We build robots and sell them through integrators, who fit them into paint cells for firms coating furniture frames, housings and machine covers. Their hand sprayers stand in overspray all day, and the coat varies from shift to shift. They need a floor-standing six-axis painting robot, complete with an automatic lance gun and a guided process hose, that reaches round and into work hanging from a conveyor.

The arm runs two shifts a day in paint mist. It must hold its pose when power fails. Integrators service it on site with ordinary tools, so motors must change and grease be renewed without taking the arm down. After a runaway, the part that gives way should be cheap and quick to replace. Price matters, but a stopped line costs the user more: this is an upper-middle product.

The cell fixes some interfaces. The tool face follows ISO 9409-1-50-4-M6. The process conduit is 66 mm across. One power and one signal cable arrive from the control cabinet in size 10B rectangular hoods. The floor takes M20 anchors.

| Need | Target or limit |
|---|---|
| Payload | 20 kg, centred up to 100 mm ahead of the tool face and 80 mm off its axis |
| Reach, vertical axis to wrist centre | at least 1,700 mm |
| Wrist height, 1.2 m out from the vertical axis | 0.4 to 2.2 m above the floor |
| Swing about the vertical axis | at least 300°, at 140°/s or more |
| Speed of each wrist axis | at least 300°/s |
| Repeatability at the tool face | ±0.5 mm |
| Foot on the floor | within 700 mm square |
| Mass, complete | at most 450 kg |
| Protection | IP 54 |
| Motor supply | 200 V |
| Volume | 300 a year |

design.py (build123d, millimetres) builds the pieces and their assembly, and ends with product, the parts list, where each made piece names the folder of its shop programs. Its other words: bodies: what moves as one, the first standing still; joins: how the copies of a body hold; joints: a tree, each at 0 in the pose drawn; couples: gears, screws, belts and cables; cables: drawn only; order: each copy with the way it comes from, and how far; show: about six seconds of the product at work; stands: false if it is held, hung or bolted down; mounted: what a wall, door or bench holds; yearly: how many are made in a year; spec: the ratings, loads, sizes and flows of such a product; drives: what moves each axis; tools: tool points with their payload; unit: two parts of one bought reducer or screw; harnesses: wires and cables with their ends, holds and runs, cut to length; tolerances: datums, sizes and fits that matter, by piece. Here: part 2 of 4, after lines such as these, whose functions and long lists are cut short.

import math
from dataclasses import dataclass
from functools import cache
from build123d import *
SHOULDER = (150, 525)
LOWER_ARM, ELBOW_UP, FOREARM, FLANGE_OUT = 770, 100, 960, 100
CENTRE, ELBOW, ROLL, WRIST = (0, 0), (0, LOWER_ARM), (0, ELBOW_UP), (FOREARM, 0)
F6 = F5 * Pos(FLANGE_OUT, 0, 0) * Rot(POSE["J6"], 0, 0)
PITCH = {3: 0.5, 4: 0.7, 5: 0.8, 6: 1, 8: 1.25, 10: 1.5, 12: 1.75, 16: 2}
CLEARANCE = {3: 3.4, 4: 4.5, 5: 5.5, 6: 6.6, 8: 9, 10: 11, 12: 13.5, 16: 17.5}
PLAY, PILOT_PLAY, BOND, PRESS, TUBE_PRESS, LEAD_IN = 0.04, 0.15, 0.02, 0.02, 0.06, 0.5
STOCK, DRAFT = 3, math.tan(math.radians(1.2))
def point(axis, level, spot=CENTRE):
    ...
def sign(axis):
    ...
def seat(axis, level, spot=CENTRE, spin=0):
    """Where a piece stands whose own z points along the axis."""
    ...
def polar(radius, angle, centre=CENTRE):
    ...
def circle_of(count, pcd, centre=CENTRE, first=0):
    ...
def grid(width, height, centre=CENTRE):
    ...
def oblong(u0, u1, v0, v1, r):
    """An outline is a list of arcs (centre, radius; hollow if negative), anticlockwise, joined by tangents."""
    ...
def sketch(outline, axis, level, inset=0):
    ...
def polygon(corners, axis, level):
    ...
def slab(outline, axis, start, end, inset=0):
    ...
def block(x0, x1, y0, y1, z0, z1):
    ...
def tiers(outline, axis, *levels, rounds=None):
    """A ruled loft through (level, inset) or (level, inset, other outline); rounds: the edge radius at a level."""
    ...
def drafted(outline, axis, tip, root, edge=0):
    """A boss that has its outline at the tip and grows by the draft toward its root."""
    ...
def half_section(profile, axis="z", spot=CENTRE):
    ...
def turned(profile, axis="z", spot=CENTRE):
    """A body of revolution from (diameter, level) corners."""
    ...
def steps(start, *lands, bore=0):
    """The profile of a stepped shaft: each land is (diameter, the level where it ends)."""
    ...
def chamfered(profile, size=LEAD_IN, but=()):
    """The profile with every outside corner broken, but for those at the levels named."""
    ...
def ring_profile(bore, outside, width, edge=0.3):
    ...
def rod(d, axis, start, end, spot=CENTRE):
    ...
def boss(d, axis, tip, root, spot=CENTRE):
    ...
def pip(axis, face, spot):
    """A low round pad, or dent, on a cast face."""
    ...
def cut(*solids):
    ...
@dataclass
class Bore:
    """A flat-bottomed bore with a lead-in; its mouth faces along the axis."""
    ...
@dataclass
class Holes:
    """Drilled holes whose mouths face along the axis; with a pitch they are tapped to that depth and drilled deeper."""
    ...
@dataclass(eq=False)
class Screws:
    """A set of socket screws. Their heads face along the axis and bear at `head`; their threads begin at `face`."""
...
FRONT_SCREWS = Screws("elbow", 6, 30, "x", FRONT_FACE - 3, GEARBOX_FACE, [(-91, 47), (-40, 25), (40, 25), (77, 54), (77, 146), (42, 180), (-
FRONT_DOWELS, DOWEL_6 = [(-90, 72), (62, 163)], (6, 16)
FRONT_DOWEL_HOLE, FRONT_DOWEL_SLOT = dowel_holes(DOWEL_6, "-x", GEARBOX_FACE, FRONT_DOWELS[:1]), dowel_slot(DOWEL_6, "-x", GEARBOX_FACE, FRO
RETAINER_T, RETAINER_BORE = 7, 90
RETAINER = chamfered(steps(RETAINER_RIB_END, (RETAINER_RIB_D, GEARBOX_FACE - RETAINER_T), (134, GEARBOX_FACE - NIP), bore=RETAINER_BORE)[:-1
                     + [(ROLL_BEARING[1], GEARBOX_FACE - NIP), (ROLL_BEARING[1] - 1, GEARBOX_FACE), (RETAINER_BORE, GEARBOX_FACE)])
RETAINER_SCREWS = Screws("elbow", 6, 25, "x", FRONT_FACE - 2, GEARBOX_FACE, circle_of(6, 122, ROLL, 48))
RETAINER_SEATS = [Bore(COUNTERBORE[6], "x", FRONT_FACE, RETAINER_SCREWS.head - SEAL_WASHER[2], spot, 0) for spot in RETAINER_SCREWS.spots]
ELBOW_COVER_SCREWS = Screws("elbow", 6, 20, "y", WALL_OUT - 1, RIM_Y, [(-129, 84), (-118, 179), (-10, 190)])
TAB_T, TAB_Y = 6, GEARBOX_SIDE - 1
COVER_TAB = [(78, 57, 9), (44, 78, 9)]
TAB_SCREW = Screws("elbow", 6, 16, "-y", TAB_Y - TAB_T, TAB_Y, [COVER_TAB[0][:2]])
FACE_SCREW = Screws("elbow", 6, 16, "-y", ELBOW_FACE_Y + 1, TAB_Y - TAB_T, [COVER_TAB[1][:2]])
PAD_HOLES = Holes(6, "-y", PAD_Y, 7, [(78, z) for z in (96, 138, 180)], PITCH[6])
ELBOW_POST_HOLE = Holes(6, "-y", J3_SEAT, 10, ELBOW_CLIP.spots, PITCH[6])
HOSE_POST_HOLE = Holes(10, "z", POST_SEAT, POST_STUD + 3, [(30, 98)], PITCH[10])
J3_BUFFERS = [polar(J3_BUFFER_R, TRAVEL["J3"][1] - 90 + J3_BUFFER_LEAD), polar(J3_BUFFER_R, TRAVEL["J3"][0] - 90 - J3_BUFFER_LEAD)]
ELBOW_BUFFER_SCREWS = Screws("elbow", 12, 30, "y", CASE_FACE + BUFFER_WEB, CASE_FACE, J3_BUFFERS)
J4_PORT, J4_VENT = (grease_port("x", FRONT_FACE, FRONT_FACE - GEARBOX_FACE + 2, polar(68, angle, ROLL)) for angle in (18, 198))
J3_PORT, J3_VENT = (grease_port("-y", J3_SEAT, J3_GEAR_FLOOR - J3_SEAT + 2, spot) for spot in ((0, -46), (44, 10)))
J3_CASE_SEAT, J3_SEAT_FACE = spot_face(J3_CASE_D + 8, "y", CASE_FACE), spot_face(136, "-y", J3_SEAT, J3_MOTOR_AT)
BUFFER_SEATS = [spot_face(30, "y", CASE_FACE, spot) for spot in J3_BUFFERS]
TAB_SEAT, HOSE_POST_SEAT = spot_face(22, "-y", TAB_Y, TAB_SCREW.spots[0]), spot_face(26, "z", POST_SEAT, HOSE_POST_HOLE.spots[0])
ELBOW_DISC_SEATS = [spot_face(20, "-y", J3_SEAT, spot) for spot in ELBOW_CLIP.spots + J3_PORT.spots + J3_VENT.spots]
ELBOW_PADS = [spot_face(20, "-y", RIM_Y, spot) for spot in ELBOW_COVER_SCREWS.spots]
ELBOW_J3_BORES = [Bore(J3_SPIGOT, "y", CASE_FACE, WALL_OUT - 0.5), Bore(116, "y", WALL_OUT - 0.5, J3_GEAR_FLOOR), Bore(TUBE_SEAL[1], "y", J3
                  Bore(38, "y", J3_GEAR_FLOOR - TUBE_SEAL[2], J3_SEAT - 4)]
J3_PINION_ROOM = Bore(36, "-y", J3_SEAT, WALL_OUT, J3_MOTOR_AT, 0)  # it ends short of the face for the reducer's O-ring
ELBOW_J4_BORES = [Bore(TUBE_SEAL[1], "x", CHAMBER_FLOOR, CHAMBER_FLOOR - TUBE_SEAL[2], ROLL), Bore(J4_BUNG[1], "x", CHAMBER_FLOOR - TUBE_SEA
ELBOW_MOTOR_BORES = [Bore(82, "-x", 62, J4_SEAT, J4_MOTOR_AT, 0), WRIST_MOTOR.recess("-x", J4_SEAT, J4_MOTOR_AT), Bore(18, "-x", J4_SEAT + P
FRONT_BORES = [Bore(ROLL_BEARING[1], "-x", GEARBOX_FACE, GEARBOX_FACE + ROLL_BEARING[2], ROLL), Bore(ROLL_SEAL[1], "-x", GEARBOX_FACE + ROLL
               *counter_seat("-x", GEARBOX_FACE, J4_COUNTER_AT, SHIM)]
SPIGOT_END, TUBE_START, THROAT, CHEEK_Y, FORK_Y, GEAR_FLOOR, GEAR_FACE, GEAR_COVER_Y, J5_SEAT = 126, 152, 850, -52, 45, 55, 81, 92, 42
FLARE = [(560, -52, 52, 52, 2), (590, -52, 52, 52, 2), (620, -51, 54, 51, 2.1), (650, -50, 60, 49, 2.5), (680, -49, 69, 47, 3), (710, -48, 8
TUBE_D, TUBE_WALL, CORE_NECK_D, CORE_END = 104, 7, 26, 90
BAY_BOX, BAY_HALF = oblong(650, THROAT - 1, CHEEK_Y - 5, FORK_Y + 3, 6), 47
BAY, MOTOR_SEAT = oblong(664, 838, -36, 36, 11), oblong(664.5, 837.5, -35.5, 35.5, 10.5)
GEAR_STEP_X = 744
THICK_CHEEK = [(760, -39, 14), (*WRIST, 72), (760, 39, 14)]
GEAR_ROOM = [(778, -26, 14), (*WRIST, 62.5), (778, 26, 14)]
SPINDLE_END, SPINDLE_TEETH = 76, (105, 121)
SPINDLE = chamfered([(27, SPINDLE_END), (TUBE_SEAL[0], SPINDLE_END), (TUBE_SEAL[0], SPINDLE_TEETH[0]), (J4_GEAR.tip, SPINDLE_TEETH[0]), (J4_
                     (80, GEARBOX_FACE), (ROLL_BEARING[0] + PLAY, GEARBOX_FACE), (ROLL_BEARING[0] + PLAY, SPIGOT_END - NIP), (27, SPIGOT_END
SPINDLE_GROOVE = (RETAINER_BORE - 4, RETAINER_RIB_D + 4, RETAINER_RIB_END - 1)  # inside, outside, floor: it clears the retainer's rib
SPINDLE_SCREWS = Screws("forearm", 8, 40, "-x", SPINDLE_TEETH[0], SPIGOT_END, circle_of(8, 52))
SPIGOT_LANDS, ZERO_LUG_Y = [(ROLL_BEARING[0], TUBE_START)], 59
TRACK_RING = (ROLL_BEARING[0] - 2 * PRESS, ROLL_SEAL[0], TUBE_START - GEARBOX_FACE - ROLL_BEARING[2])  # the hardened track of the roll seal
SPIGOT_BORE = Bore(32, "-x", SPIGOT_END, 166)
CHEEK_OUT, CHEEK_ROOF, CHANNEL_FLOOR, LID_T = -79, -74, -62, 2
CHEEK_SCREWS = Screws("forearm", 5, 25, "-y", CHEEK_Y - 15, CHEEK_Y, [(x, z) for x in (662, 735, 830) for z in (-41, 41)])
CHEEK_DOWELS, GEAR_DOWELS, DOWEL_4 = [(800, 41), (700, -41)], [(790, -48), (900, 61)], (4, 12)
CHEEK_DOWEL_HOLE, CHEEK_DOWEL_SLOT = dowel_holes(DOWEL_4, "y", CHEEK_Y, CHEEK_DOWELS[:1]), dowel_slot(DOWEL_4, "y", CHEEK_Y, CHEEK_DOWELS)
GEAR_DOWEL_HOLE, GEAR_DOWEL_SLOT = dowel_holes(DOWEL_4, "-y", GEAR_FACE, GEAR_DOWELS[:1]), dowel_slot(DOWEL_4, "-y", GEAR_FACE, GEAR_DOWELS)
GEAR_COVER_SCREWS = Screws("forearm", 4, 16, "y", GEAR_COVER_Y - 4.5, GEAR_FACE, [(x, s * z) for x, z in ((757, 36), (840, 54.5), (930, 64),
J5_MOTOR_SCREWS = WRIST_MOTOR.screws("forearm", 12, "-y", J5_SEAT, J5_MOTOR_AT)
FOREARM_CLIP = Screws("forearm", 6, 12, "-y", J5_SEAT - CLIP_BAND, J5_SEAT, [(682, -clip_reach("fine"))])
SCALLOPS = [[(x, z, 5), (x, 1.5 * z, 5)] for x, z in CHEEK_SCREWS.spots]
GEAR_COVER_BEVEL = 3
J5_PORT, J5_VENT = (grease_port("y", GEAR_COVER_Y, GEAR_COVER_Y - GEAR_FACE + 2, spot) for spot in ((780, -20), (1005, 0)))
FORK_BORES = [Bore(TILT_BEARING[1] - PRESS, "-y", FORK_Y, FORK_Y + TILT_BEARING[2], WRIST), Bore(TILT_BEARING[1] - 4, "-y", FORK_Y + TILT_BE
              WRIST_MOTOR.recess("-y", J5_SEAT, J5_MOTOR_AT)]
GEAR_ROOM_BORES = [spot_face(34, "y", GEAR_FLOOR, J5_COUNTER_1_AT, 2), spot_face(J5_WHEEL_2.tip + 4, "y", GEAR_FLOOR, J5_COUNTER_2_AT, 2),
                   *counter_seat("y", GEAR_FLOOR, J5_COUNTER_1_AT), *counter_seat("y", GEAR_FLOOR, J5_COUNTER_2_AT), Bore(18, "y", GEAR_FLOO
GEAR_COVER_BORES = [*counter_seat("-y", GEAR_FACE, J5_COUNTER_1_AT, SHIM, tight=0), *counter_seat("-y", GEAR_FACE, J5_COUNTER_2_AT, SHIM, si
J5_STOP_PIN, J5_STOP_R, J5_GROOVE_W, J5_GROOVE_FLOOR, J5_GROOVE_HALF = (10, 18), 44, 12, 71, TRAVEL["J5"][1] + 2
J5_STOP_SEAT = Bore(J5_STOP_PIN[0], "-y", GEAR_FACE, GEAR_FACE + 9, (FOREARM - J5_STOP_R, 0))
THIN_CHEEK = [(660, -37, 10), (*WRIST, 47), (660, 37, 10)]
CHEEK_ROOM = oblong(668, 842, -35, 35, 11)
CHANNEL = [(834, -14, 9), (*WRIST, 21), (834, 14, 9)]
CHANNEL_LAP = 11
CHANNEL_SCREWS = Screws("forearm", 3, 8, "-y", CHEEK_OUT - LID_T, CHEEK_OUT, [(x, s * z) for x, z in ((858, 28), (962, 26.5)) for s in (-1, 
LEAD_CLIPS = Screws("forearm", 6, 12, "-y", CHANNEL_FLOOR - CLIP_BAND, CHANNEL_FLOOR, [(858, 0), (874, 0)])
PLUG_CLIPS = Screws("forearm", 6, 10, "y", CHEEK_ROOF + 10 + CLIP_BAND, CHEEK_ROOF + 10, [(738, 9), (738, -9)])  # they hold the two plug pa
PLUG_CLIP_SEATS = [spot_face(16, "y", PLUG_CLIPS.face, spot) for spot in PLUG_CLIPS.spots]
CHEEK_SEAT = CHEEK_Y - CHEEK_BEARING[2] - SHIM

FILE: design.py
CHEEK_BORES = [Bore(CHEEK_BEARING[1] - PRESS, "y", CHEEK_Y, CHEEK_SEAT, WRIST), Bore(32, "y", CHEEK_SEAT, CHANNEL_FLOOR - 3, WRIST)]

# ---------------------------------------------------------------- tilting body and flange
TILT_BACK, TILT_FRONT, TILT_HALF_W, TILT_HALF_H, J6_SEAT = -96, 75, 42, 45, 46
TILT_ROOM = [(-82, -28, 4), (-68, -36, -4), (-52, -33, 4), (6, -33, 4), (20, -36, -4), (J6_SEAT - 6, -28, 4), (J6_SEAT - 6, 28, 4), (-82, 28, 4)]
J6_SEAT_CUT, J6_SEAT_DEPTH = oblong(J6_SEAT - 23, J6_SEAT, -38, 38, 8.5), 32
TILT_LID = oblong(-94, 73, -41, 41, 5)
TILT_LID_SCREWS = Screws("wrist", 3, 8, "-z", -TILT_HALF_H - LID_T + 2, -TILT_HALF_H + 2, grid(136, 74, (-8, 0)))
J5_GEAR_TEETH, J5_STUB_END = (67, 79), 42
# The tilt bearing's inner ring rests on the body's boss; the gear's hub stands off it, so that all of the screws' force goes through the stub's end face
TILT_BOSS_D, J5_HUB_D, J5_HUB_START = 55, 53, FORK_Y + TILT_BEARING[2] + 0.2
J5_GEAR_BLANK = chamfered(steps(J5_STUB_END, (TILT_BEARING[0], J5_HUB_START), (J5_HUB_D, J5_GEAR_TEETH[0]), (J5_GEAR.tip, J5_GEAR_TEETH[1])))
# The stub's end face drives the tilting body by friction: both faces are bare and degreased, and the screws, class 12.9, are tightened crosswise to 12 N m
J5_GEAR_SCREWS = Screws("wrist", 6, 40, "y", J5_GEAR_TEETH[1] - 7, J5_STUB_END, circle_of(9, 38, first=20))
J5_GEAR_SEATS = J5_GEAR_SCREWS.sunk(J5_GEAR_TEETH[1] - J5_GEAR_SCREWS.head, 11)  # DIN 974-1
J5_GEAR_DOWELS = circle_of(3, 26)
J5_GEAR_DOWEL_HOLES = dowel_holes(DOWEL_4, "-y", J5_STUB_END, J5_GEAR_DOWELS, play=0.03)  # a push fit on the dowels of the tilting body
J5_STUB_SEAT = Bore(TILT_BEARING[0] + PLAY, "y", FORK_Y, J5_STUB_END)
TRUNNION_END = CHEEK_Y - CHEEK_BEARING[2]
TRUNNION_LANDS = [(CHEEK_BEARING[0] - PRESS / 2, CHEEK_Y), (28.5, -FORK_Y)]
TRUNNION_BORE = Bore(18, "-y", TRUNNION_END, -31)
LEAD_BUSH = chamfered(steps(-1, (24, 0), (TRUNNION_BORE.d + PRESS, 20), bore=16), 0.3)  # it keeps the leads of J6 off the turning metal
J6_CASE_D, J6_SPIGOT, J6_CASE_START, J6_CASE_END, J6_OUTPUT_D = 80, 56, J6_SEAT + 7.5, 86, 52
FLANGE_D, FLANGE_T, FLANGE_PILOT, FLANGE_BACK, RECESS_D, RECESS_DEPTH = 63, 9, 40, -15, 31.5, 6
J6_MOTOR_SCREWS = Screws("wrist", 4, 30, "x", TILT_FRONT - 6, J6_SEAT, circle_of(4, FLANGE_MOTOR.pcd, first=45))
J6_CASE_SCREWS = Screws("wrist", 4, 20, "x", J6_CASE_END, TILT_FRONT, circle_of(8, 72, first=22.5))
TILT_FRONT_BORES = [Bore(J6_SPIGOT, "x", TILT_FRONT, J6_CASE_START - 0.5), Bore(FLANGE_MOTOR.pilot, "x", J6_CASE_START - 0.5, J6_SEAT - 3)]
# The reducer drives the flange by friction: both faces are degreased, and the screws, class 12.9, are tightened crosswise to 10 N m
FLANGE_SCREWS = Screws("flange", 5, 10, "x", -RECESS_DEPTH - 5, FLANGE_BACK, circle_of(6, 22))
# Tool face to ISO 9409-1-50-4-M6; the screws' heads lie below the standard's depth of the recess
TOOL_FLANGE = chamfered(steps(FLANGE_BACK, (FLANGE_PILOT - PLAY, -FLANGE_T), (FLANGE_D, 0), (RECESS_D, FLANGE_SCREWS.head)))
TOOL_DOWEL, TOOL_DOWEL_SIZE = (0, 25), (6, 12)
TOOL_DOWEL_HOLE = Holes(6, "x", 0, FLANGE_T + 1, [TOOL_DOWEL])

ZERO_MARKS = {
    "Base": [zero_mark("y", DRUM_TOP_D / 2, (0, BASE_TOP - 12))],
    "Turret": [zero_mark("y", DISC_R, (0, TURRET_UNDER + 10)), zero_mark("x", SHOULDER[0] + RING_R, (WALL_OUT, SHOULDER[1]))],
    "Lower arm": [zero_mark("x", ARM[0][2] - 1, (ARM_WEB + 9, 0)), zero_mark("-x", 1 - ARM[4][2], (ARM_WEB + 9, LOWER_ARM))],
    "Elbow housing": [zero_mark("-x", ELBOW_WALL[0][0] - ELBOW_WALL[0][2], (PARTING, 0))],
    "Gearbox front": [zero_mark("y", CASE_FACE, (FRONT_FACE - 6, ELBOW_UP))],
    "Forearm": [zero_mark("y", ZERO_LUG_Y, (TUBE_START + 12, 0))],
    "Thin cheek": [zero_mark("z", THIN_CHEEK[1][2], (FOREARM, CHEEK_Y - 6))],
    "Tilting body": [zero_mark("z", TILT_HALF_H, (0, 10 - TILT_HALF_W)), zero_mark("y", TILT_HALF_W + 1, (TILT_FRONT - 6, 0))],
    "Tool flange": [zero_mark("y", FLANGE_D / 2, (-FLANGE_T / 2, 0))],
}

# ---------------------------------------------------------------- gun
BRACKET_T, BRACKET_HALF, BRACKET_SKEW, BEND_AT, BEND_ANGLE, BEND_R, BRACKET_LEG = 6, 35, 35, 104, 75, 10, 80
BRACKET_HOLES, BRACKET_HOLE_D = [(0, 55), (0, 98)], 26
BRACKET_FITS = [Holes(TOOL_DOWEL_SIZE[0], "x", BRACKET_T, BRACKET_T + 1, [TOOL_DOWEL]), Holes(16, "x", BRACKET_T, BRACKET_T + 1, [CENTRE])]  # reamed H7
GUN_SPIGOT = chamfered(steps(1 - RECESS_DEPTH, (RECESS_D - PLAY / 2, 0), (BRACKET_FITS[1].d + 2 * PRESS, BRACKET_T)))  # 31.5 h7 to ISO 9409-1
COLLAR_D, COLLAR_LENGTH, COLLAR_FLAT, COLLAR_DEPTH, HOSE_END, GUN_SKEW, NOZZLE = 84, 75, 40, 36, 28, 24, 437
BEND = Rot(BRACKET_SKEW, 0, 0) * Pos(BRACKET_T + BEND_R, 0, BEND_AT)
LEG = BEND * Rot(0, BEND_ANGLE - 90, 0) * Pos(0, 0, BRACKET_T + BEND_R)
GUN = LEG * Pos(0, 40, COLLAR_FLAT) * Rot(0, 0, GUN_SKEW)
COLLAR_GROOVE = (78, 16, 22)
COLLAR = chamfered([(HOSE_D + 1, 0), (COLLAR_D, 0), (COLLAR_D, COLLAR_LENGTH - 4), (COLLAR_D - 8, COLLAR_LENGTH),
                    (30, COLLAR_LENGTH), (30, COLLAR_DEPTH), (HOSE_D + 1, COLLAR_DEPTH)])
HOSE_GRIPS = [Holes(6, axis, sign(axis) * COLLAR_D / 2, 11, [(9, 0)], PITCH[6]) for axis in ("y", "-y")]  # set screws into the conduit's ribs
GUN_INLETS, INLET_END = circle_of(3, 15, first=90), COLLAR_LENGTH - 16
TOOL_SCREWS = Screws("flange", 6, 12, "x", BRACKET_T, 0, circle_of(4, 50, first=45))
COLLAR_SCREWS = Screws("flange", 6, 16, "-z", -COLLAR_FLAT - BRACKET_T, -COLLAR_FLAT, [(46, 0), (63, 0)], F6 * GUN)
GUN_SCREWS = Screws("flange", 5, 50, "-x", COLLAR_DEPTH, COLLAR_LENGTH, circle_of(2, 44), F6 * GUN)


@dataclass
class Countershaft:
    """A pinion cut on its shaft, with a keyed wheel pressed on beside it."""
    pinion: Gear
    teeth: tuple
    wheel: Gear
    wheel_at: float
    wheel_width: float
    lands: list
    seat_d: float = 12
    far_bearing: tuple = COUNTER_BEARING

    @property
    def length(self):
        return self.lands[-1][1] + self.far_bearing[2]

    @property
    def profile(self):
        return chamfered(steps(0, (COUNTER_BEARING[0], COUNTER_BEARING[2]), *self.lands, (self.far_bearing[0], self.length)), 0.3)

    @property
    def wheel_profile(self):
        return chamfered(steps(0, (self.wheel.tip, self.wheel_width), bore=self.seat_d), 0.3)

    @property
    def key_at(self):
        return self.wheel_at + self.wheel_width / 2


WHEEL_SEAT = Countershaft.seat_d + PRESS
LARGE_SEAT_D, LARGE_SEAT_PRESS = 18, 0.03
J4_COUNTER = Countershaft(J4_PINION, (27, 45), J4_WHEEL, 17, 10, [(WHEEL_SEAT, 27), (J4_PINION.tip, 45), (11.5, 53)])
J5_COUNTER_1 = Countershaft(J5_PINION_1, (8, 19), J5_WHEEL_1, 19, 10, [(11.5, 8), (J5_PINION_1.tip, 19), (WHEEL_SEAT, 33)])
J5_COUNTER_2 = Countershaft(J5_PINION_2, (18, 32), J5_WHEEL_2, 8, 10, [(11.5, 8), (LARGE_SEAT_D + LARGE_SEAT_PRESS, 18), (J5_PINION_2.tip, 32), (19.5, 33)], LARGE_SEAT_D, PINION_BEARING)
J1_PINION_BLANK = chamfered(steps(LARGE_MOTOR.shoulder, (36, J1_PINION_TEETH[0]), (J1_PINION.tip, J1_PINION_TEETH[1]), bore=LARGE_MOTOR.shaft_d))
J3_PINION_BLANK = chamfered(steps(ELBOW_MOTOR.shoulder, (25, J3_PINION_TEETH[0]), (J3_PINION.tip, J3_PINION_TEETH[1]), bore=ELBOW_MOTOR.shaft_d))
WRIST_PINION_HUB, WRIST_PINION_FLOOR, WRIST_PINION_NECK = 14, 15, (11, 17, WRIST_PINION_TEETH[0])
WRIST_PINION_BLANK = chamfered(steps(WRIST_PINION_FLOOR, (WRIST_MOTOR.shaft_d, WRIST_MOTOR.shoulder), (WRIST_PINION_HUB, WRIST_PINION_NECK[1]), WRIST_PINION_NECK[::2],
                                     (WRIST_PINION.tip, WRIST_PINION_TEETH[1])), 0.3, but=WRIST_PINION_NECK[1:])


def key_floor(shaft_d, key):
    return shaft_d / 2 - 0.6 * key


def keyway_top(shaft_d, key):
    return key_floor(shaft_d, key) + key + 0.2


def keyway(shaft_d, key, start, end):
    return block(0, keyway_top(shaft_d, key), -key / 2, key / 2, start, end)


def key_outline(key, middle=0):
    return [(0, middle + way * (KEYS[key] - key) / 2, key / 2) for way in (-1, 1)]


# ================================================================ pedestal
def make_floor_plate():
    with BuildPart() as plate:
        extrude(sketch(FLOOR_PLATE, "z", 0), FLOOR_T, (0, 0, 1))
        with Locations(*ANCHORS):
            Hole(ANCHOR_D / 2)
        Hole(VENT_D / 2)
    return plate.part


def make_column():
    with BuildPart() as column:
        with BuildSketch():
            RectangleRounded(COLUMN_W, COLUMN_W, COLUMN_R)
            RectangleRounded(COLUMN_W - 2 * COLUMN_WALL, COLUMN_W - 2 * COLUMN_WALL, COLUMN_R - COLUMN_WALL, mode=Mode.SUBTRACT)
        extrude(amount=COLUMN_H)
    return column.part


def make_gusset():
    with BuildPart() as gusset:
        with BuildSketch():
            Polygon(*GUSSET, align=None)
        extrude(amount=GUSSET_T)
    return gusset.part


def make_top_plate():
    with BuildPart() as plate:
        extrude(sketch(TOP_PLATE, "z", 0), TOP_T, (0, 0, -1))
        Hole(VENT_D / 2)
        machine(BASE_SCREWS.tapped(TOP_T))
    return plate.part


# ================================================================ base
@cache
def base_skin():
    with BuildPart() as skin:
        drum = half_section([(0, 10), (DRUM_D, 10), (DRUM_TOP_D, BASE_TOP + STOCK), (0, BASE_TOP + STOCK)])
        revolve(drum.fillet_2d(10, [v for v in drum.vertices() if v.Z > FOOT_H and v.X > 1]), Axis.Z)
        box = drafted(oblong(PANEL_X - 1.4, -60, -BOX_HALF, BOX_HALF, 12), "z", BOX_TOP, -STOCK, edge=6)
        add(box.split(Plane.XY.offset(10)))
        fillet([e for e in skin.edges(Select.NEW) if e.center().Z > FOOT_H], 14)
        add([box, drafted(oblong(-FOOT_HALF, FOOT_HALF, -FOOT_HALF, FOOT_HALF, 10), "z", FOOT_H, -STOCK, edge=3)])
        root = half_section([(0, 10), (DRUM_D + 40, 10), (DRUM_D + 40, FOOT_H - 1), (DRUM_D + 1, FOOT_H + 1), (DRUM_D - 3, FOOT_H + 17), (0, FOOT_H + 17)])
        revolve(root.fillet_2d(10, [v for v in root.vertices() if FOOT_H < v.Z < FOOT_H + 2]), Axis.Z)
    return skin.part


@cache
def base_room():
    """Open below and toward the connector panel."""
    with BuildPart() as room:
        drum = half_section([(0, -STOCK), (DRUM_D - 2 * DRUM_WALL, -STOCK), (DRUM_TOP_D - 2 * DRUM_WALL, DECK_UNDER + 10), (220, DECK_UNDER + 10), (180, DECK_UNDER - 2), (0, DECK_UNDER - 2)])
        revolve(drum.fillet_2d(14, [v for v in drum.vertices() if v.Z > 0 and v.X > 1]), Axis.Z)
        extrude(sketch(oblong(-WINDOW_HALF, WINDOW_HALF, WINDOW_SILL, WINDOW_TOP, 10), "x", -100), 120, (-1, 0, 0))
        extrude(sketch(oblong(DRUM_WALL - BOX_HALF, BOX_HALF - DRUM_WALL, FOOT_H, BOX_TOP - DRUM_WALL, 10), "x", -90), 84, (-1, 0, 0))
        cut(block(STOP_X[0] - 10, STOP_X[1] + 4, -STOP_HALF - 4, STOP_HALF + 4, BOX_TOP - DRUM_WALL, BASE_TOP))  # pad under the stop block
    return room.part


def make_base():
    with BuildPart() as base:
        add(base_skin())
        cut(base_room())
        add(block(PANEL_X, 250, -250, 250, 0, BASE_TOP), mode=Mode.INTERSECT)
        cut(*(Rot(0, 0, turn) * slab(PLATE_POCKET, "y", POCKET_FLOOR, POCKET_FLOOR - 20) for turn in POCKET_TURNS))
        machine(*BASE_TOP_BORES, *BASE_SEATS, *J1_CARRIER_SCREWS.sunk(4), BASE_POST_SEAT, BASE_POST_HOLE)
        machine(BASE_SCREWS.clear(), J1_CARRIER_SCREWS.clear(), STOP_SCREWS.tapped(), PANEL_SCREWS.tapped(), EARTH_SCREW.tapped())
        machine(RIM_HOLES, *LIFTING_HOLES, dowel_holes(DOWEL_10, "z", BASE_TOP, STOP_DOWELS), *ZERO_MARKS["Base"])
    return base.part


def panel_cutouts():
    sizes = [(spot, SOCKET_CUTOUT) for spot in SOCKETS] + [(BATTERY, (BATTERY_W + 1, BATTERY_W + 1))]
    return [oblong(y - w / 2, y + w / 2, z - h / 2, z + h / 2, 2) for (y, z), (w, h) in sizes]


def make_connector_panel():
    with BuildPart() as panel:
        extrude(sketch(PANEL, "x", PANEL_X), PANEL_T, (-1, 0, 0))
        for cutout in panel_cutouts():
            extrude(sketch(cutout, "x", PANEL_X), PANEL_T, (-1, 0, 0), mode=Mode.SUBTRACT)
        machine(PANEL_SCREWS.clear(), EARTH_SCREW.clear(), SOCKET_SCREWS.tapped(PANEL_T), BATTERY_SCREWS.tapped(PANEL_T), BATTERY_BOX_SCREWS.tapped(PANEL_T), SCREEN_SCREW.tapped(PANEL_T), BREATHER)
    return panel.part


def make_stop_block():
    with BuildPart() as stop:
        extrude(sketch(STOP_BLOCK, "x", STOP_X[0]), STOP_X[1] - STOP_X[0], (1, 0, 0))
        machine(STOP_SCREWS.clear(), STOP_BLOCK_HOLES)
    return stop.part


def make_stop_pin():
    with BuildPart() as pin:
        revolve(half_section(STOP_PIN), Axis.Z)
    return pin.part


def make_harness_post():
    with BuildPart() as post:
        revolve(half_section(BASE_POST), Axis.Z)
        cut(block(-12, BASE_POST_FLAT, -12, 12, BASE_POST_END, BASE_POST_END + BASE_POST_FLAT_LENGTH))
        machine(POST_CLIP_HOLE)
    return post.part


def make_j1_guide_tube():
    with BuildPart() as tube:
        revolve(half_section(J1_TUBE), Axis.Z)
    return tube.part

def make_junction_board():
    with BuildPart() as board:
        with BuildSketch():
            Rectangle(BOARD_W, BOARD_W)
            with Locations(*BOARD_HOLES):
                Circle(1.6, mode=Mode.SUBTRACT)
        extrude(amount=BOARD_T)
    return board.part


# ================================================================ turret
def back_wall(outline):
    return tiers(outline, "y", (WALL_IN, 0.2), (PARTING, 0), (WALL_OUT, 0.2))


def from_wall(outline, tip, edge=0):
    """A boss that stands out from the back wall, drafted both ways from the parting."""
    grown = (PARTING - tip) * DRAFT
    return tiers(outline, "y", (tip, 0), (PARTING, -grown), (WALL_OUT - 1, 0.2 - grown), rounds={tip: edge} if edge else None)


def neck_gusset(x0, x1, top, toe, toe_top):
    foot = NECK[0][1] - NECK[0][2] + 1
    return tiers(oblong(x0, x1, foot, toe_top, 5), "y", (toe, 2), (J2_SEAT + 2, 0, oblong(x0, x1, foot, top, 5)))


@cache
def turret_room():
    """Gear room, cable way and the pit beside it."""
    with BuildPart() as room:
        extrude(sketch([(-62, -8, 10), (-54, -8, 10), (0, 0, -42), (14, 53, 10), (14, 58, 10), (-62, 58, 10)], "z", DISC_TOP + 3), 50, (0, 0, 1))
        revolve(half_section(steps(TURRET_UNDER - 20, (154, GEAR_ROOF - STOCK), (54, DISC_TOP + 53))), Axis.Z)
    return room.part


@cache
def turret_skin():
    under, lean = TURRET_UNDER - 1, (PARTING + 150) * DRAFT
    with BuildPart() as turret:
        extrude(sketch(DISC, "z", under - 10), 70, (0, 0, 1))
        add(slab([(-150, under), (PARTING, under - lean), (150, under), (150, DISC_TOP + 1), (PARTING, DISC_TOP + lean), (-150, DISC_TOP)], "x", -200, 200), mode=Mode.INTERSECT)
        add(back_wall(TURRET_WALL))
        add(drafted(oblong(-88, 48, 355, J1_SEAT + STOCK, 3), "y", SEAT_HOLE.mouth, PARTING))  # seat of the J1 motor
        add(drafted(oblong(-84, 44, 332, 360, 3), "y", -108, PARTING))
        add(drafted(oblong(-55, 14, 320, 364, 4), "y", -130, PARTING))  # pinion housing
        add(drafted(oblong(-42, 2, 314, 362, 4), "y", PORT_Y - 2, PARTING))
        add(from_wall(oblong(-176, -110, 316, LEDGE_TOP + STOCK, 3), -56))  # ledge for the hose plate
        add(from_wall([(110, under + 3, 4), (180, under + 3, 4), (194, 332, 4), (110, 332, 4)], -60, edge=2))  # nose for the stop pin
        add(boss(2 * RING_R, "y", CASE_FACE + STOCK, PARTING, SHOULDER))
        add(boss(230, "y", J2_SEAT - STOCK, PARTING, SHOULDER))
        add(from_wall(NECK, J2_SEAT + 1))
        add([neck_gusset(*gusset) for gusset in NECK_GUSSETS])
        for outline, inner in zip(J2_STOPS, (64, WALL_IN + 1)):
            add(tiers(outline, "y", (inner, 0), (PARTING, -0.7), (ARM_Y - 8, 0)))
        add(boss(GROMMET_HOLE + 16, "y", WALL_OUT - GROMMET_WALL, PARTING, TURRET_CABLE_HOLE.spot))
        add(tiers([(*J2_LUGS[0], 16), (205, 400, 24)], "y", (WALL_IN - 1, 0.2), (PARTING, 0), (CASE_FACE - 1, 0.3)))
        for spot in SHOULDER_COVER_SCREWS.spots + TURRET_CLIP.spots:
            add(boss(14, "y", RIM_Y - 2, PARTING, spot))
    return turret.part


def make_turret():
    with BuildPart() as turret:
        add(turret_skin())
        cut(turret_room())
        split(bisect_by=Plane.XY.offset(TURRET_UNDER))
        cut(block(-100, 60, -170, J1_SEAT_EDGE, J1_SEAT, J1_SEAT + 10), block(-190, LEDGE_X, -70, WALL_OUT + 10, LEDGE_TOP, LEDGE_TOP + 16))
        cut(*(slab(shelf, "y", FAR_SHELF_Y, DISC_R + 1) for shelf in FAR_SHELVES))
        machine(J2_CASE_SEAT, J2_MOTOR_SEAT, PORT_SEAT, VENT_SEAT, *TURRET_PADS)
        machine(*TURRET_UNDER_BORES, J1_PINION_ROOM, J1_PINION_RELIEF, STOP_PIN_SEAT, TURRET_CABLE_HOLE, *TURRET_J2_BORES, LARGE_MOTOR.recess("z", J1_SEAT, J1_MOTOR_AT))
        machine(*J1_CASE_SCREWS.sunk(9), *SHOULDER_COVER_SCREWS.sunk(10), J1_CASE_SCREWS.clear(), SHOULDER_COVER_SCREWS.clear())
        machine(J1_MOTOR_SCREWS.tapped(), J2_MOTOR_SCREWS.tapped(), J2_CASE_SCREWS.tapped(), HOSE_PLATE_SCREWS.tapped(17), TURRET_POST_HOLE, SEAT_HOLE, J1_PORT, J1_VENT, J2_VENT, *ZERO_MARKS["Turret"])
    return turret.part


def between(first, second, share):
    return [tuple(a + (b - a) * share for a, b in zip(*arcs)) for arcs in zip(first, second)]


def rim_boss(spot):
    return turned([(0, RIM_Y + 4), (18, RIM_Y + 4), (18, RIM_Y - 16), (14, RIM_Y - 20), (0, RIM_Y - 20)], "y", spot)


def shoulder_cover_body(wall, rim):
    face = SHOULDER_FACE_Y + wall
    with BuildPart() as body:
        loft([sketch(between(SHOULDER_FACE, SHOULDER_SKIRT, out), "y", face + (SHOULDER_BEVEL_Y - face) * down, wall * math.sqrt(out)) for out, down in SHOULDER_CROWN])
        add(tiers(SHOULDER_SKIRT, "y", (SHOULDER_BEVEL_Y, wall), (rim, wall - (rim - SHOULDER_BEVEL_Y) * DRAFT)))
        cut(pip("y", face, SHOULDER_PIP))
    return body.part


@cache
def shoulder_cover_casting():
    rim = RIM_Y + 2
    with BuildPart() as room:
        add(shoulder_cover_body(COVER_WALL, rim + 1))
        cut(*map(rim_boss, SHOULDER_COVER_SCREWS.spots))
    with BuildPart() as cover:
        add(shoulder_cover_body(0, rim))
        cut(room.part)
        foot = [(-180, SHOULDER_COVER_FOOT + 4), (90, SHOULDER_COVER_FOOT + 4 - 270 * DRAFT), (90, 280), (-180, 280)]
        extrude(polygon(foot, "x", -200), 500, (1, 0, 0), mode=Mode.SUBTRACT)
    return cover.part


def make_shoulder_cover():
    with BuildPart() as cover:
        add(shoulder_cover_casting())
        split(bisect_by=Plane.XZ.offset(-RIM_Y))
        machine(SHOULDER_COVER_SCREWS.tapped())
        cut(*(place * hole for place in RIM_SCREW_PLACES for hole in RIM_SCREW_HOLE.solids()))
    return cover.part


def make_hose_plate():
    with BuildPart() as plate:
        extrude(sketch(HOSE_PLATE, "z", LEDGE_TOP), HOSE_PLATE_T, (0, 0, 1))
        with Locations(point("z", LEDGE_TOP, HOSE_HOLE)):
            Hole(HOSE_HOLE_D / 2)
        machine(HOSE_PLATE_SCREWS.clear(), EYEBOLT, PLATE_CLIP.tapped(HOSE_PLATE_T))
    return plate.part


# ================================================================ lower arm
@cache
def lower_arm_skin():
    with BuildPart() as hub_faces:
        add(drafted(oblong(-150, 150, -150, ARM_STEP, 5), "y", ARM_Y - STOCK, ARM_WEB + 4))
        add(boss(2 * ELBOW_STEP_R, "y", ARM_Y - STOCK, ARM_WEB + 4, ELBOW))
        add(tiers(ARM, "y", (ARM_Y - 2, 6), (ARM_WEB + 3, 5)), mode=Mode.INTERSECT)
    with BuildPart() as skin:
        add(tiers(ARM, "y", (ARM_WEB, 1), (ARM_PARTING, -0.6), (ARM_BACK + 2, 0), rounds={ARM_WEB: 6, ARM_BACK + 2: 14}))
        add(hub_faces.part)
        add(drafted(oblong(-J3_STOP_HALF, J3_STOP_HALF, 602, 667, 4), "y", ARM_Y - 22, ARM_WEB + 2, edge=2))  # stop of J3
        add([pip("-y", ARM_WEB, spot) for spot in ARM_PIPS])
        cut(boss(J3_BARREL_D - 6, "y", J3_BARREL_END - 1, ARM_Y - STOCK - 1, ELBOW))
    return skin.part


@cache
def lower_arm_room():
    """A closed box section with a window at each hub, and a hand hole over the harness clip and the earth screw."""
    floor, roof = ARM_WEB + ARM_WALL, ARM_BACK - ARM_WALL
    with BuildPart() as room:
        add(tiers(ARM, "y", (floor, ARM_WALL + 1), (roof, ARM_WALL), rounds={floor: 6, roof: 6}))
        cut(boss(J2_CARRIER_D + 14, "y", HUB_FLOOR + 2, floor - 1), boss(J3_CASE_D + 10, "y", J3_HUB_FLOOR + 2, floor - 1, ELBOW))
        cut(*(boss(30, "y", HUB_FLOOR + 2, floor - 1, spot) for spot in ARM_BUFFER_SCREW.spots + SPARE_STOP.spots))
        cut(*(drafted(oblong(-100, 100, z - 4, z + 4, 3), "y", floor + 22, floor - 1) for z in (320, ARM_INNER_CLIP.spots[0][1], 620)))  # ribs
        cut(*(boss(18, "y", ARM_INNER_CLIP.face + 2, floor - 1, spot) for spot in ARM_INNER_CLIP.spots + ARM_EARTH_SCREW.spots))
        add(boss(HUB_WINDOW_D - 2, "y", ARM_BACK + 40, roof - 1))
        add([drafted(window, "y", ARM_BACK + 40, roof - 1) for window in ARM_WINDOWS])
    return room.part


def make_lower_arm():
    with BuildPart() as arm:
        add(lower_arm_skin())
        cut(lower_arm_room())
        split(bisect_by=Plane.XZ.offset(-ARM_BACK))
        cut(block(-150, 150, ARM_Y - 5, ARM_Y, -150, ARM_STEP + 10))
        machine(ELBOW_HUB_FACE, ARM_CLIP_SEAT, ARM_EARTH_SEAT, J2_PORT_SEAT)
        machine(*ARM_BORES, ARM_CABLE_HOLE, *J2_WASHER_SEATS, *J3_WASHER_SEATS, J2_CARRIER_SCREWS.clear(), J3_CARRIER_SCREWS.clear())
        machine(HUB_COVER_SCREWS.tapped(ARM_WALL), ARM_COVER_SCREWS.tapped(ARM_WALL), ARM_OUTER_CLIP.tapped(ARM_WALL), ARM_INNER_CLIP.tapped())
        machine(ARM_BUFFER_SCREW.tapped(), ARM_EARTH_SCREW.tapped(), SPARE_STOP, J2_PORT, *(dowel_holes(DOWEL_10, "-y", *dowel) for dowel in CARRIER_DOWELS), *ZERO_MARKS["Lower arm"])
    return arm.part


def make_hub_cover():
    with BuildPart() as cover:
        with BuildSketch(Plane.XZ.offset(-ARM_BACK)):
            Circle(HUB_COVER_D / 2)
        extrude(amount=-ARM_COVER_T)
        machine(HUB_COVER_SCREWS.clear())
    return cover.part


def make_arm_cover():
    with BuildPart() as cover:
        extrude(sketch(ARM_COVER, "y", ARM_BACK), ARM_COVER_T, (0, 1, 0))
        machine(ARM_COVER_SCREWS.clear())
        with Locations(seat("y", ARM_BACK, ARM_POST_AT)):
            Hole(CLEARANCE[10] / 2)
    return cover.part


def make_j3_guide_tube():
    with BuildPart() as tube:
        revolve(half_section(J3_TUBE), Axis.Z)
    return tube.part


# ================================================================ elbow
@cache
def elbow_skin():
    lean = (PARTING + 115) * DRAFT
    with BuildPart() as skin:
        extrude(sketch(GEARBOX, "x", 50), 100, (1, 0, 0))
        add(drafted(oblong(55, 93, 76, 198, 3), "y", PAD_Y - 2, PARTING))  # pad for process equipment
        add(boss(18, "y", TAB_Y - 2, -90, TAB_SCREW.spots[0]))
        ends = [(68, -115), (GEARBOX_FACE + 2, -115), (GEARBOX_FACE + 2 + lean, PARTING), (GEARBOX_FACE + 2, 100), (68, 100), (68 - lean, PARTING)]
        add(slab(ends, "z", 0, 220), mode=Mode.INTERSECT)
        add(back_wall(ELBOW_WALL))
        add(boss(J3_CASE_D, "y", J3_SEAT - STOCK, PARTING))
        add(boss(J3_CASE_D + 2, "y", CASE_FACE + STOCK, PARTING))
        add(drafted(oblong(-114, -20, -32, 62, 10), "y", J3_SEAT - STOCK, PARTING))  # seat of the J3 motor
        add(drafted(oblong(15, 110, 174, POST_SEAT + STOCK, 3), "y", 112, PARTING))  # foot of the hose post
        add(tiers([(62, -56, 10), (*J3_BUFFERS[0], 11), (70, 30, 10)], "y", (WALL_IN + 0.5, 0.2), (PARTING, 0), (CASE_FACE - 1, 0.3)))  # web under the gearbox
        add(boss(26, "y", 54, PARTING, J3_BUFFERS[0]))
        for spot in J3_BUFFERS:
            add(boss(26, "y", CASE_FACE + STOCK, PARTING, spot))
        for spot in ELBOW_COVER_SCREWS.spots:
            add(boss(13, "y", RIM_Y - 2, PARTING, spot))
    return skin.part


@cache
def elbow_room():
    with BuildPart() as room:
        add(tiers(CHAMBER, "x", (CHAMBER_FLOOR, 0), (GEARBOX_FACE + 12, -1), rounds={CHAMBER_FLOOR: 4}))
        cut(boss(26, "y", 54, PARTING, J3_BUFFERS[1]))
    return room.part


def make_elbow_housing():
    with BuildPart() as housing:
        add(elbow_skin())
        cut(elbow_room())
        split(bisect_by=Plane.YZ.offset(GEARBOX_FACE), keep=Keep.BOTTOM)
        split(bisect_by=Plane.XZ.offset(-PAD_Y), keep=Keep.BOTTOM)
        machine(J3_CASE_SEAT, *BUFFER_SEATS, J3_SEAT_FACE, TAB_SEAT, HOSE_POST_SEAT, *ELBOW_DISC_SEATS, *ELBOW_PADS)
        machine(*ELBOW_J3_BORES, J3_PINION_ROOM, ELBOW_MOTOR.recess("-y", J3_SEAT, J3_MOTOR_AT), *ELBOW_J4_BORES, *ELBOW_MOTOR_BORES)
        machine(J3_CASE_SCREWS.tapped(), J3_MOTOR_SCREWS.tapped(), J4_MOTOR_SCREWS.tapped(), FRONT_SCREWS.tapped(), TAB_SCREW.tapped(), ELBOW_BUFFER_SCREWS.tapped(), *ZERO_MARKS["Elbow housing"])
        machine(*ELBOW_COVER_SCREWS.sunk(2), ELBOW_COVER_SCREWS.clear(), PAD_HOLES, ELBOW_POST_HOLE, HOSE_POST_HOLE, J3_PORT, J3_VENT, dowel_holes(DOWEL_6, "x", GEARBOX_FACE, FRONT_DOWELS))
    return housing.part


def elbow_cover_body(wall, rim):
    def outline(front, bottom, heel):
        return [(-133 + heel, bottom + heel, heel), (front - 14, bottom + 14, 14), (front - 14, 181, 14), (-88, 150, 45)]

    def tier(y, shape):
        return y, wall + (y - ELBOW_FACE_Y) * (wall * WALL_GROWTH - DRAFT), shape

    face, waist, skirt = outline(ELBOW_COVER_FRONT, -48 - wall / 3, 36), outline(ELBOW_COVER_FRONT, -100, 56), outline(100, -100, 56)
    levels = tier(ELBOW_FACE_Y + wall, face), tier(-10 + wall / 3, waist), tier(30 + wall / 3, skirt), tier(rim, skirt)
    return tiers(face, "y", *levels, rounds={levels[0][0]: 9 - wall})


@cache
def elbow_cover_casting():
    rim = RIM_Y + 2
    with BuildPart() as room:
        add(elbow_cover_body(ELBOW_COVER_WALL, rim + 1))
        cut(*map(rim_boss, ELBOW_COVER_SCREWS.spots))
        cut(boss(14, "y", FACE_SCREW.face, ELBOW_FACE_Y, FACE_SCREW.spots[0]))
    with BuildPart() as cover:
        add(elbow_cover_body(0, rim))
        cut(room.part)
        cut(drafted(oblong(52, 130, 10, 184, 3), "y", FACE_SCREW.face - 2, rim + 1))  # opening toward the gearbox
        cut(drafted(oblong(ELBOW_COVER_FRONT + 2, 130, 100, 230, 3), "y", -60, rim + 1))
    return cover.part


def make_elbow_cover():
    with BuildPart() as cover:
        add(elbow_cover_casting())
        split(bisect_by=Plane.XZ.offset(-RIM_Y))
        machine(ELBOW_COVER_SCREWS.tapped(), FACE_SCREW.clear(), *FACE_SCREW.sunk(2))
    return cover.part


def make_cover_tab():
    with BuildPart() as tab:
        extrude(sketch(COVER_TAB, "y", TAB_Y), TAB_T, (0, -1, 0))
        machine(TAB_SCREW.clear(), FACE_SCREW.tapped(TAB_T))
    return tab.part


def make_gearbox_front():
    with BuildPart() as front:
        extrude(sketch(FRONT_PLATE, "x", GEARBOX_FACE), FRONT_FACE - GEARBOX_FACE, (1, 0, 0))
        extrude(polygon(LOBE_STEP, "x", LOBE_FACE), FRONT_FACE - LOBE_FACE, (1, 0, 0), mode=Mode.SUBTRACT)
        machine(*FRONT_BORES, *FRONT_SCREWS.sunk(3), *RETAINER_SEATS)
        machine(FRONT_SCREWS.clear(), RETAINER_SCREWS.clear(), J4_PORT, J4_VENT, FRONT_DOWEL_HOLE, *ZERO_MARKS["Gearbox front"])
        cut(slab(*FRONT_DOWEL_SLOT))
    return front.part


def make_bearing_retainer():
    with BuildPart() as ring:
        add(turned(RETAINER, "x", ROLL))
        machine(RETAINER_SCREWS.tapped(RETAINER_T))
    return ring.part


# ================================================================ forearm and wrist
def flare_section(x, right, left, high, fullness):
    """Four conic quarters: a circle at fullness 2, squarer above."""
    middle, reach = (right + left) / 2, 2 ** (-1 / fullness)
    weight = (reach - 0.5) / (1 - reach)
    ends = [(left, 0), (middle, high), (right, 0), (middle, -high)]
    corners = [(left, high), (right, high), (right, -high), (left, -high)]
    return Wire([Edge.make_bezier(*(point("x", x, spot) for spot in (ends[k], corners[k], ends[(k + 1) % 4])), weights=[1, weight, 1]) for k in range(4)])


def both_halves(outline, high):
    """A prism across the parting plane z = 0, drafted to both sides."""
    return tiers(outline, "z", (-high, 0), (0, -high * DRAFT), (high, 0))


@cache
def forearm_skin():
    with BuildPart() as cheek:
        add(tiers(THICK_CHEEK, "y", (8, 20), (FORK_Y + 4, 0), (GEAR_FACE + 10, 0)))
        add(both_halves([(700, 0, 3), (THROAT - 8, 0, 3), (THROAT - 2, FORK_Y - 5, -3), (1050, FORK_Y + 1, 3), (1050, GEAR_FACE - 1, 3), (700, GEAR_FACE - 1, 3)], 80), mode=Mode.INTERSECT)
    with BuildPart() as skin:
        tube = [(0, SPIGOT_END - STOCK - 1), (ROLL_SEAL[0] + 2 * STOCK, SPIGOT_END - STOCK), (ROLL_SEAL[0] + 2 * STOCK, TUBE_START - STOCK), (TUBE_D + 2, TUBE_START - 2),
                (TUBE_D + 1, FLARE[0][0] + 10), (TUBE_D - 6, FLARE[2][0]), (0, FLARE[2][0])]
        add(Rot(30, 0, 0) * turned(tube, "x"))
        add(Solid.make_loft([flare_section(*row) for row in FLARE]))
        add(tiers(BAY_BOX, "z", (-BAY_HALF, 0), (0, -1), (BAY_HALF, 0), rounds={-BAY_HALF: 4, BAY_HALF: 4}))
        add(cheek.part)
        add(both_halves(oblong(TUBE_START + 6, TUBE_START + 30, 48, ZERO_LUG_Y, 2), 6))  # lug for the zero mark of J4
    return skin.part


@cache
def forearm_room():
    """The tube's bore and the motor bay."""
    bore = TUBE_D - 2 * TUBE_WALL
    with BuildPart() as room:
        revolve(half_section([(0, CORE_END), (CORE_NECK_D, CORE_END), (CORE_NECK_D, 162), (bore, 185), (bore, 590), (78, 650), (78, 672), (0, 672)], "x"), Axis.X)
        add(tiers(BAY, "y", (J5_SEAT - 2, 0), (CHEEK_Y - 12, 0)))
    return room.part


@cache
def gear_room():
    return tiers(GEAR_ROOM, "y", (GEAR_FLOOR + 2, 0.5), (GEAR_COVER_Y + 6, -0.3), rounds={GEAR_FLOOR + 2: 3})


def land_waste(axis, end, lands, outside, but=()):
    """What is cut from round a stepped spigot that ends at `end`."""
    profile = chamfered(steps(end, *lands), but=but)[1:-3] + [lands[-1]]
    beyond = end + sign(axis) * 10
    return turned([(0, beyond), (0, end), *profile, (outside, lands[-1][1]), (outside, beyond)], axis)

def make_forearm():
    with BuildPart() as forearm:
        add(forearm_skin())
        cut(forearm_room())
        cut(gear_room())
        cut(land_waste("-x", SPIGOT_END, SPIGOT_LANDS, 130))
        cut(block(640, THROAT + 10, CHEEK_Y - 20, CHEEK_Y, -60, 60), block(GEAR_STEP_X, 1050, GEAR_FACE, 110, -80, 80), block(THROAT + 2, 1050, 30, FORK_Y, -80, 80))
        extrude(sketch(MOTOR_SEAT, "y", J5_SEAT), 4, (0, -1, 0), mode=Mode.SUBTRACT)
        machine(SPIGOT_BORE, *FORK_BORES, *GEAR_ROOM_BORES)
        machine(SPINDLE_SCREWS.tapped(), CHEEK_SCREWS.tapped(), GEAR_COVER_SCREWS.tapped(), J5_MOTOR_SCREWS.tapped(), FOREARM_CLIP.tapped())
        machine(dowel_holes(DOWEL_4, "-y", CHEEK_Y, CHEEK_DOWELS), dowel_holes(DOWEL_4, "y", GEAR_FACE, GEAR_DOWELS), *ZERO_MARKS["Forearm"])
    return forearm.part


def make_track_ring():
    with BuildPart() as ring:
        revolve(half_section(ring_profile(*TRACK_RING)), Axis.Z)
    return ring.part


def make_gear_cover():
    with BuildPart() as cover:
        extrude(sketch(THICK_CHEEK, "y", GEAR_FACE), GEAR_COVER_Y - GEAR_FACE, (0, 1, 0))
        chamfer(cover.faces().sort_by(Axis.Y)[-1].edges(), GEAR_COVER_BEVEL)
        machine(*GEAR_COVER_BORES, J5_STOP_SEAT, *GEAR_COVER_SCREWS.sunk(4.5), GEAR_COVER_SCREWS.clear(), J5_PORT, J5_VENT, GEAR_DOWEL_HOLE)
        cut(slab(*GEAR_DOWEL_SLOT))
    return cover.part


def thin_cheek_room():
    with BuildPart() as room:
        add(drafted(CHEEK_ROOM, "y", CHEEK_ROOF, CHEEK_Y + 2, edge=3))
        cut(*(boss(14, "y", PLUG_CLIPS.face + 2, CHEEK_ROOF - 1, spot) for spot in PLUG_CLIPS.spots))
    return room.part


@cache
def thin_cheek_casting():
    with BuildPart() as cheek:
        add(drafted(THIN_CHEEK, "y", CHEEK_OUT - 1.5, CHEEK_Y + 2, edge=8))
        cut(thin_cheek_room())
    return cheek.part


def make_thin_cheek():
    with BuildPart() as cheek:
        add(thin_cheek_casting())
        add(block(600, 1050, CHEEK_OUT, CHEEK_Y, -60, 60), mode=Mode.INTERSECT)
        extrude(sketch(CHANNEL, "y", CHANNEL_FLOOR), 20, (0, -1, 0), mode=Mode.SUBTRACT)
        for scallop in SCALLOPS:
            extrude(sketch(scallop, "y", CHEEK_SCREWS.head), 20, (0, -1, 0), mode=Mode.SUBTRACT)
        machine(*CHEEK_BORES, CHEEK_SCREWS.clear(), CHANNEL_SCREWS.tapped(), LEAD_CLIPS.tapped(), CHEEK_DOWEL_HOLE)
        cut(slab(*CHEEK_DOWEL_SLOT))
        machine(*PLUG_CLIP_SEATS, PLUG_CLIPS.tapped(), *ZERO_MARKS["Thin cheek"])
    return cheek.part


def make_channel_lid():
    with BuildPart() as lid:
        extrude(sketch(CHANNEL, "y", CHEEK_OUT, -CHANNEL_LAP), LID_T, (0, -1, 0))
        machine(CHANNEL_SCREWS.clear())
    return lid.part


@cache
def tilt_skin():
    with BuildPart() as skin:
        outline = oblong(TILT_BACK, TILT_FRONT + 4, -TILT_HALF_W, TILT_HALF_W, 6)
        add(tiers(outline, "z", (-TILT_HALF_H, 0), (0, -1), (TILT_HALF_H, 0), rounds={TILT_HALF_H: 4}))
        revolve(half_section([(0, TRUNNION_END - 3), (34, TRUNNION_END - 2), (34, 0), (TILT_BOSS_D, 0), (TILT_BOSS_D, FORK_Y + 2), (0, FORK_Y + 3)], "y"), Axis.Y)
    return skin.part


@cache
def tilt_room():
    return tiers(TILT_ROOM, "z", (TILT_HALF_H - 7, 0), (-TILT_HALF_H - 1, 0), rounds={TILT_HALF_H - 7: 3})


def make_tilting_body():
    with BuildPart() as body:
        add(tilt_skin())
        cut(tilt_room())
        add(block(-120, TILT_FRONT, -80, FORK_Y, TILT_LID_SCREWS.face, 60), mode=Mode.INTERSECT)
        cut(land_waste("-y", TRUNNION_END, TRUNNION_LANDS, 50, but=[CHEEK_Y]))
        extrude(sketch(J6_SEAT_CUT, "z", J6_SEAT_DEPTH), 90, (0, 0, -1), mode=Mode.SUBTRACT)
        machine(*TILT_FRONT_BORES, J5_STUB_SEAT, TRUNNION_BORE, *J6_MOTOR_SCREWS.sunk(6))
        machine(J6_MOTOR_SCREWS.clear(), J6_CASE_SCREWS.tapped(), J5_GEAR_SCREWS.tapped(), TILT_LID_SCREWS.tapped(), dowel_holes(DOWEL_4, "y", J5_STUB_END, J5_GEAR_DOWELS), *ZERO_MARKS["Tilting body"])
    return body.part


def make_motor_lid():
    with BuildPart() as lid:
        extrude(sketch(TILT_LID, "z", TILT_LID_SCREWS.face), LID_T, (0, 0, -1))
        machine(TILT_LID_SCREWS.clear())
    return lid.part


def make_tool_flange():
    with BuildPart() as flange:
        revolve(half_section(TOOL_FLANGE, "x"), Axis.X)
        machine(FLANGE_SCREWS.clear(), TOOL_SCREWS.tapped(FLANGE_T), TOOL_DOWEL_HOLE, *ZERO_MARKS["Tool flange"])
    return flange.part


# ================================================================ gears
def cut_teeth(gear, start, end, axis="z"):
    ring = Face(Wire.make_circle(gear.tip / 2 + 1, Plane(seat(axis, start))))
    extrude(ring - gear.sketch(start, axis), end - start, point(axis, 1), mode=Mode.SUBTRACT)


def make_j1_pinion():
    with BuildPart() as pinion:
        revolve(half_section(J1_PINION_BLANK), Axis.Z)
        cut_teeth(J1_PINION, *J1_PINION_TEETH)
        cut(keyway(LARGE_MOTOR.shaft_d, LARGE_MOTOR.key, 0, J1_PINION_TEETH[1]))
    return pinion.part


def make_j3_pinion():
    with BuildPart() as pinion:
        revolve(half_section(J3_PINION_BLANK), Axis.Z)
        cut_teeth(J3_PINION, *J3_PINION_TEETH)
        cut(keyway(ELBOW_MOTOR.shaft_d, ELBOW_MOTOR.key, 0, J3_PINION_TEETH[1]))
    return pinion.part


def make_wrist_pinion():
    with BuildPart() as pinion:
        revolve(half_section(WRIST_PINION_BLANK), Axis.Z)
        cut_teeth(WRIST_PINION, *WRIST_PINION_TEETH)
        with Locations(seat("x", 0, (0, PIN_AT))):
            Hole(PIN_D / 2)
    return pinion.part


def pinion_shaft(counter):
    with BuildPart() as shaft:
        revolve(half_section(counter.profile), Axis.Z)
        cut_teeth(counter.pinion, *counter.teeth)
        extrude(sketch(key_outline(COUNTER_KEY, counter.key_at), "x", key_floor(counter.seat_d, COUNTER_KEY)), COUNTER_KEY, (1, 0, 0), mode=Mode.SUBTRACT)
    return shaft.part


def counter_wheel(counter):
    with BuildPart() as wheel:
        revolve(half_section(counter.wheel_profile), Axis.Z)
        cut_teeth(counter.wheel, 0, counter.wheel_width)
        cut(keyway(counter.seat_d, COUNTER_KEY, 0, counter.wheel_width))
    return wheel.part


def make_j4_countershaft():
    return pinion_shaft(J4_COUNTER)


def make_j4_wheel():
    return counter_wheel(J4_COUNTER)


def make_j5_first_shaft():
    return pinion_shaft(J5_COUNTER_1)


def make_j5_first_wheel():
    return counter_wheel(J5_COUNTER_1)


def make_j5_second_shaft():
    return pinion_shaft(J5_COUNTER_2)


def make_j5_second_wheel():
    return counter_wheel(J5_COUNTER_2)


def make_j4_spindle_gear():
    inside, outside, floor = SPINDLE_GROOVE
    with BuildPart() as spindle:
        revolve(half_section(SPINDLE, "x"), Axis.X)
        revolve(half_section(steps(floor, (outside, SPINDLE_TEETH[1]), bore=inside), "x"), Axis.X, mode=Mode.SUBTRACT)
        cut_teeth(J4_GEAR, *SPINDLE_TEETH, "x")
        machine(SPINDLE_SCREWS.clear())
    return spindle.part


def make_j5_gear():
    with BuildPart() as gear:
        revolve(half_section(J5_GEAR_BLANK, "y"), Axis.Y)
        cut_teeth(J5_GEAR, *J5_GEAR_TEETH, "y")
        with BuildSketch(Plane.XZ.offset(-J5_GEAR_TEETH[1])):
            SlotArc(Edge.make_three_point_arc(*(polar(J5_STOP_R, 180 + side * J5_GROOVE_HALF) for side in (-1, 0, 1))), J5_GROOVE_W)
        extrude(amount=J5_GEAR_TEETH[1] - J5_GROOVE_FLOOR, mode=Mode.SUBTRACT)
        machine(J5_GEAR_SCREWS.clear(), *J5_GEAR_SEATS, J5_GEAR_DOWEL_HOLES)
    return gear.part


# ================================================================ gun and hose fittings
def bracket_edges():
    """Where the strip's two edges meet the start of its slanted bend, measured along the bend."""
    skew = math.radians(BRACKET_SKEW)
    return [BEND_AT * math.tan(skew) + side * BRACKET_HALF / math.cos(skew) for side in (-1, 1)]


def make_gun_bracket():
    near, far = bracket_edges()
    with BuildPart() as bracket:
        extrude(sketch([(0, 0, BRACKET_HALF), (0, 200, BRACKET_HALF)], "x", 0), BRACKET_T, (1, 0, 0))
        split(bisect_by=Plane(BEND), keep=Keep.BOTTOM)
        section = polygon([(-BEND_R - BRACKET_T, near), (-BEND_R, near), (-BEND_R, far), (-BEND_R - BRACKET_T, far)], "z", 0)
        revolve(BEND * section, BEND.y_axis, BEND_ANGLE)
        add(LEG * block(0, BRACKET_LEG, near, far, -BRACKET_T, 0))
        machine(TOOL_SCREWS.clear(), Holes(BRACKET_HOLE_D, "x", BRACKET_T, BRACKET_T, BRACKET_HOLES), *BRACKET_FITS)
        cut(*(GUN * hole for hole in COLLAR_SCREWS.clear().solids()))
    return bracket.part


def make_gun_spigot():
    with BuildPart() as spigot:
        revolve(half_section(GUN_SPIGOT, "x"), Axis.X)
    return spigot.part


def make_hose_collar():
    with BuildPart() as collar:
        revolve(half_section(COLLAR, "x"), Axis.X)
        revolve(half_section(steps(COLLAR_GROOVE[1], (COLLAR_D + 2, COLLAR_GROOVE[2]), bore=COLLAR_GROOVE[0]), "x"), Axis.X, mode=Mode.SUBTRACT)
        split(bisect_by=Plane.XY.offset(-COLLAR_FLAT))
        machine(COLLAR_SCREWS.tapped(), GUN_SCREWS.clear(), *HOSE_GRIPS)
    return collar.part


def make_hose_post():
    with BuildPart() as post:
        revolve(half_section(HOSE_POST), Axis.Z)
    return post.part


# ================================================================ bought units, drawn to their outside sizes
def make_motor(motor):
    """Flange, stator and brake housing, with the power socket."""
    half, notch = motor.side / 2, motor.pcd / 2 / math.sqrt(2) - motor.screw - 1
    with BuildPart() as case:
        with BuildSketch():
            Rectangle(motor.side, motor.side)
            Circle(motor.pcd / 2 + motor.screw * 1.1, mode=Mode.INTERSECT)
        extrude(amount=-motor.length)
        with BuildSketch(Plane.XY.offset(-motor.flange)):
            with Locations(*grid(2 * notch + 40, 2 * notch + 40)):
                RectangleRounded(40, 40, motor.screw)
        extrude(amount=-motor.length, mode=Mode.SUBTRACT)
        revolve(half_section(chamfered(steps(-2, (motor.pilot - PLAY, PILOT_H)))), Axis.Z)
        add(rod(20 if motor.key else 14, "x", half - 1, motor.power_socket[0], motor.power_socket[1:]))
        journal = motor.shaft_d + 4.1
        revolve(half_section(steps(-motor.length, (journal, 6 - motor.length), (0.7 * motor.side, 20 - motor.length), (half + 1, -motor.flange - 4), (journal, PILOT_H))), Axis.Z, mode=Mode.SUBTRACT)
        with Locations(*circle_of(4, motor.pcd, first=45)):
            Hole((motor.screw if motor is FLANGE_MOTOR else CLEARANCE[motor.screw]) / 2)
        if motor is not FLANGE_MOTOR:
            cut(ring_groove(motor.o_ring, "z", 0))
    return case.part
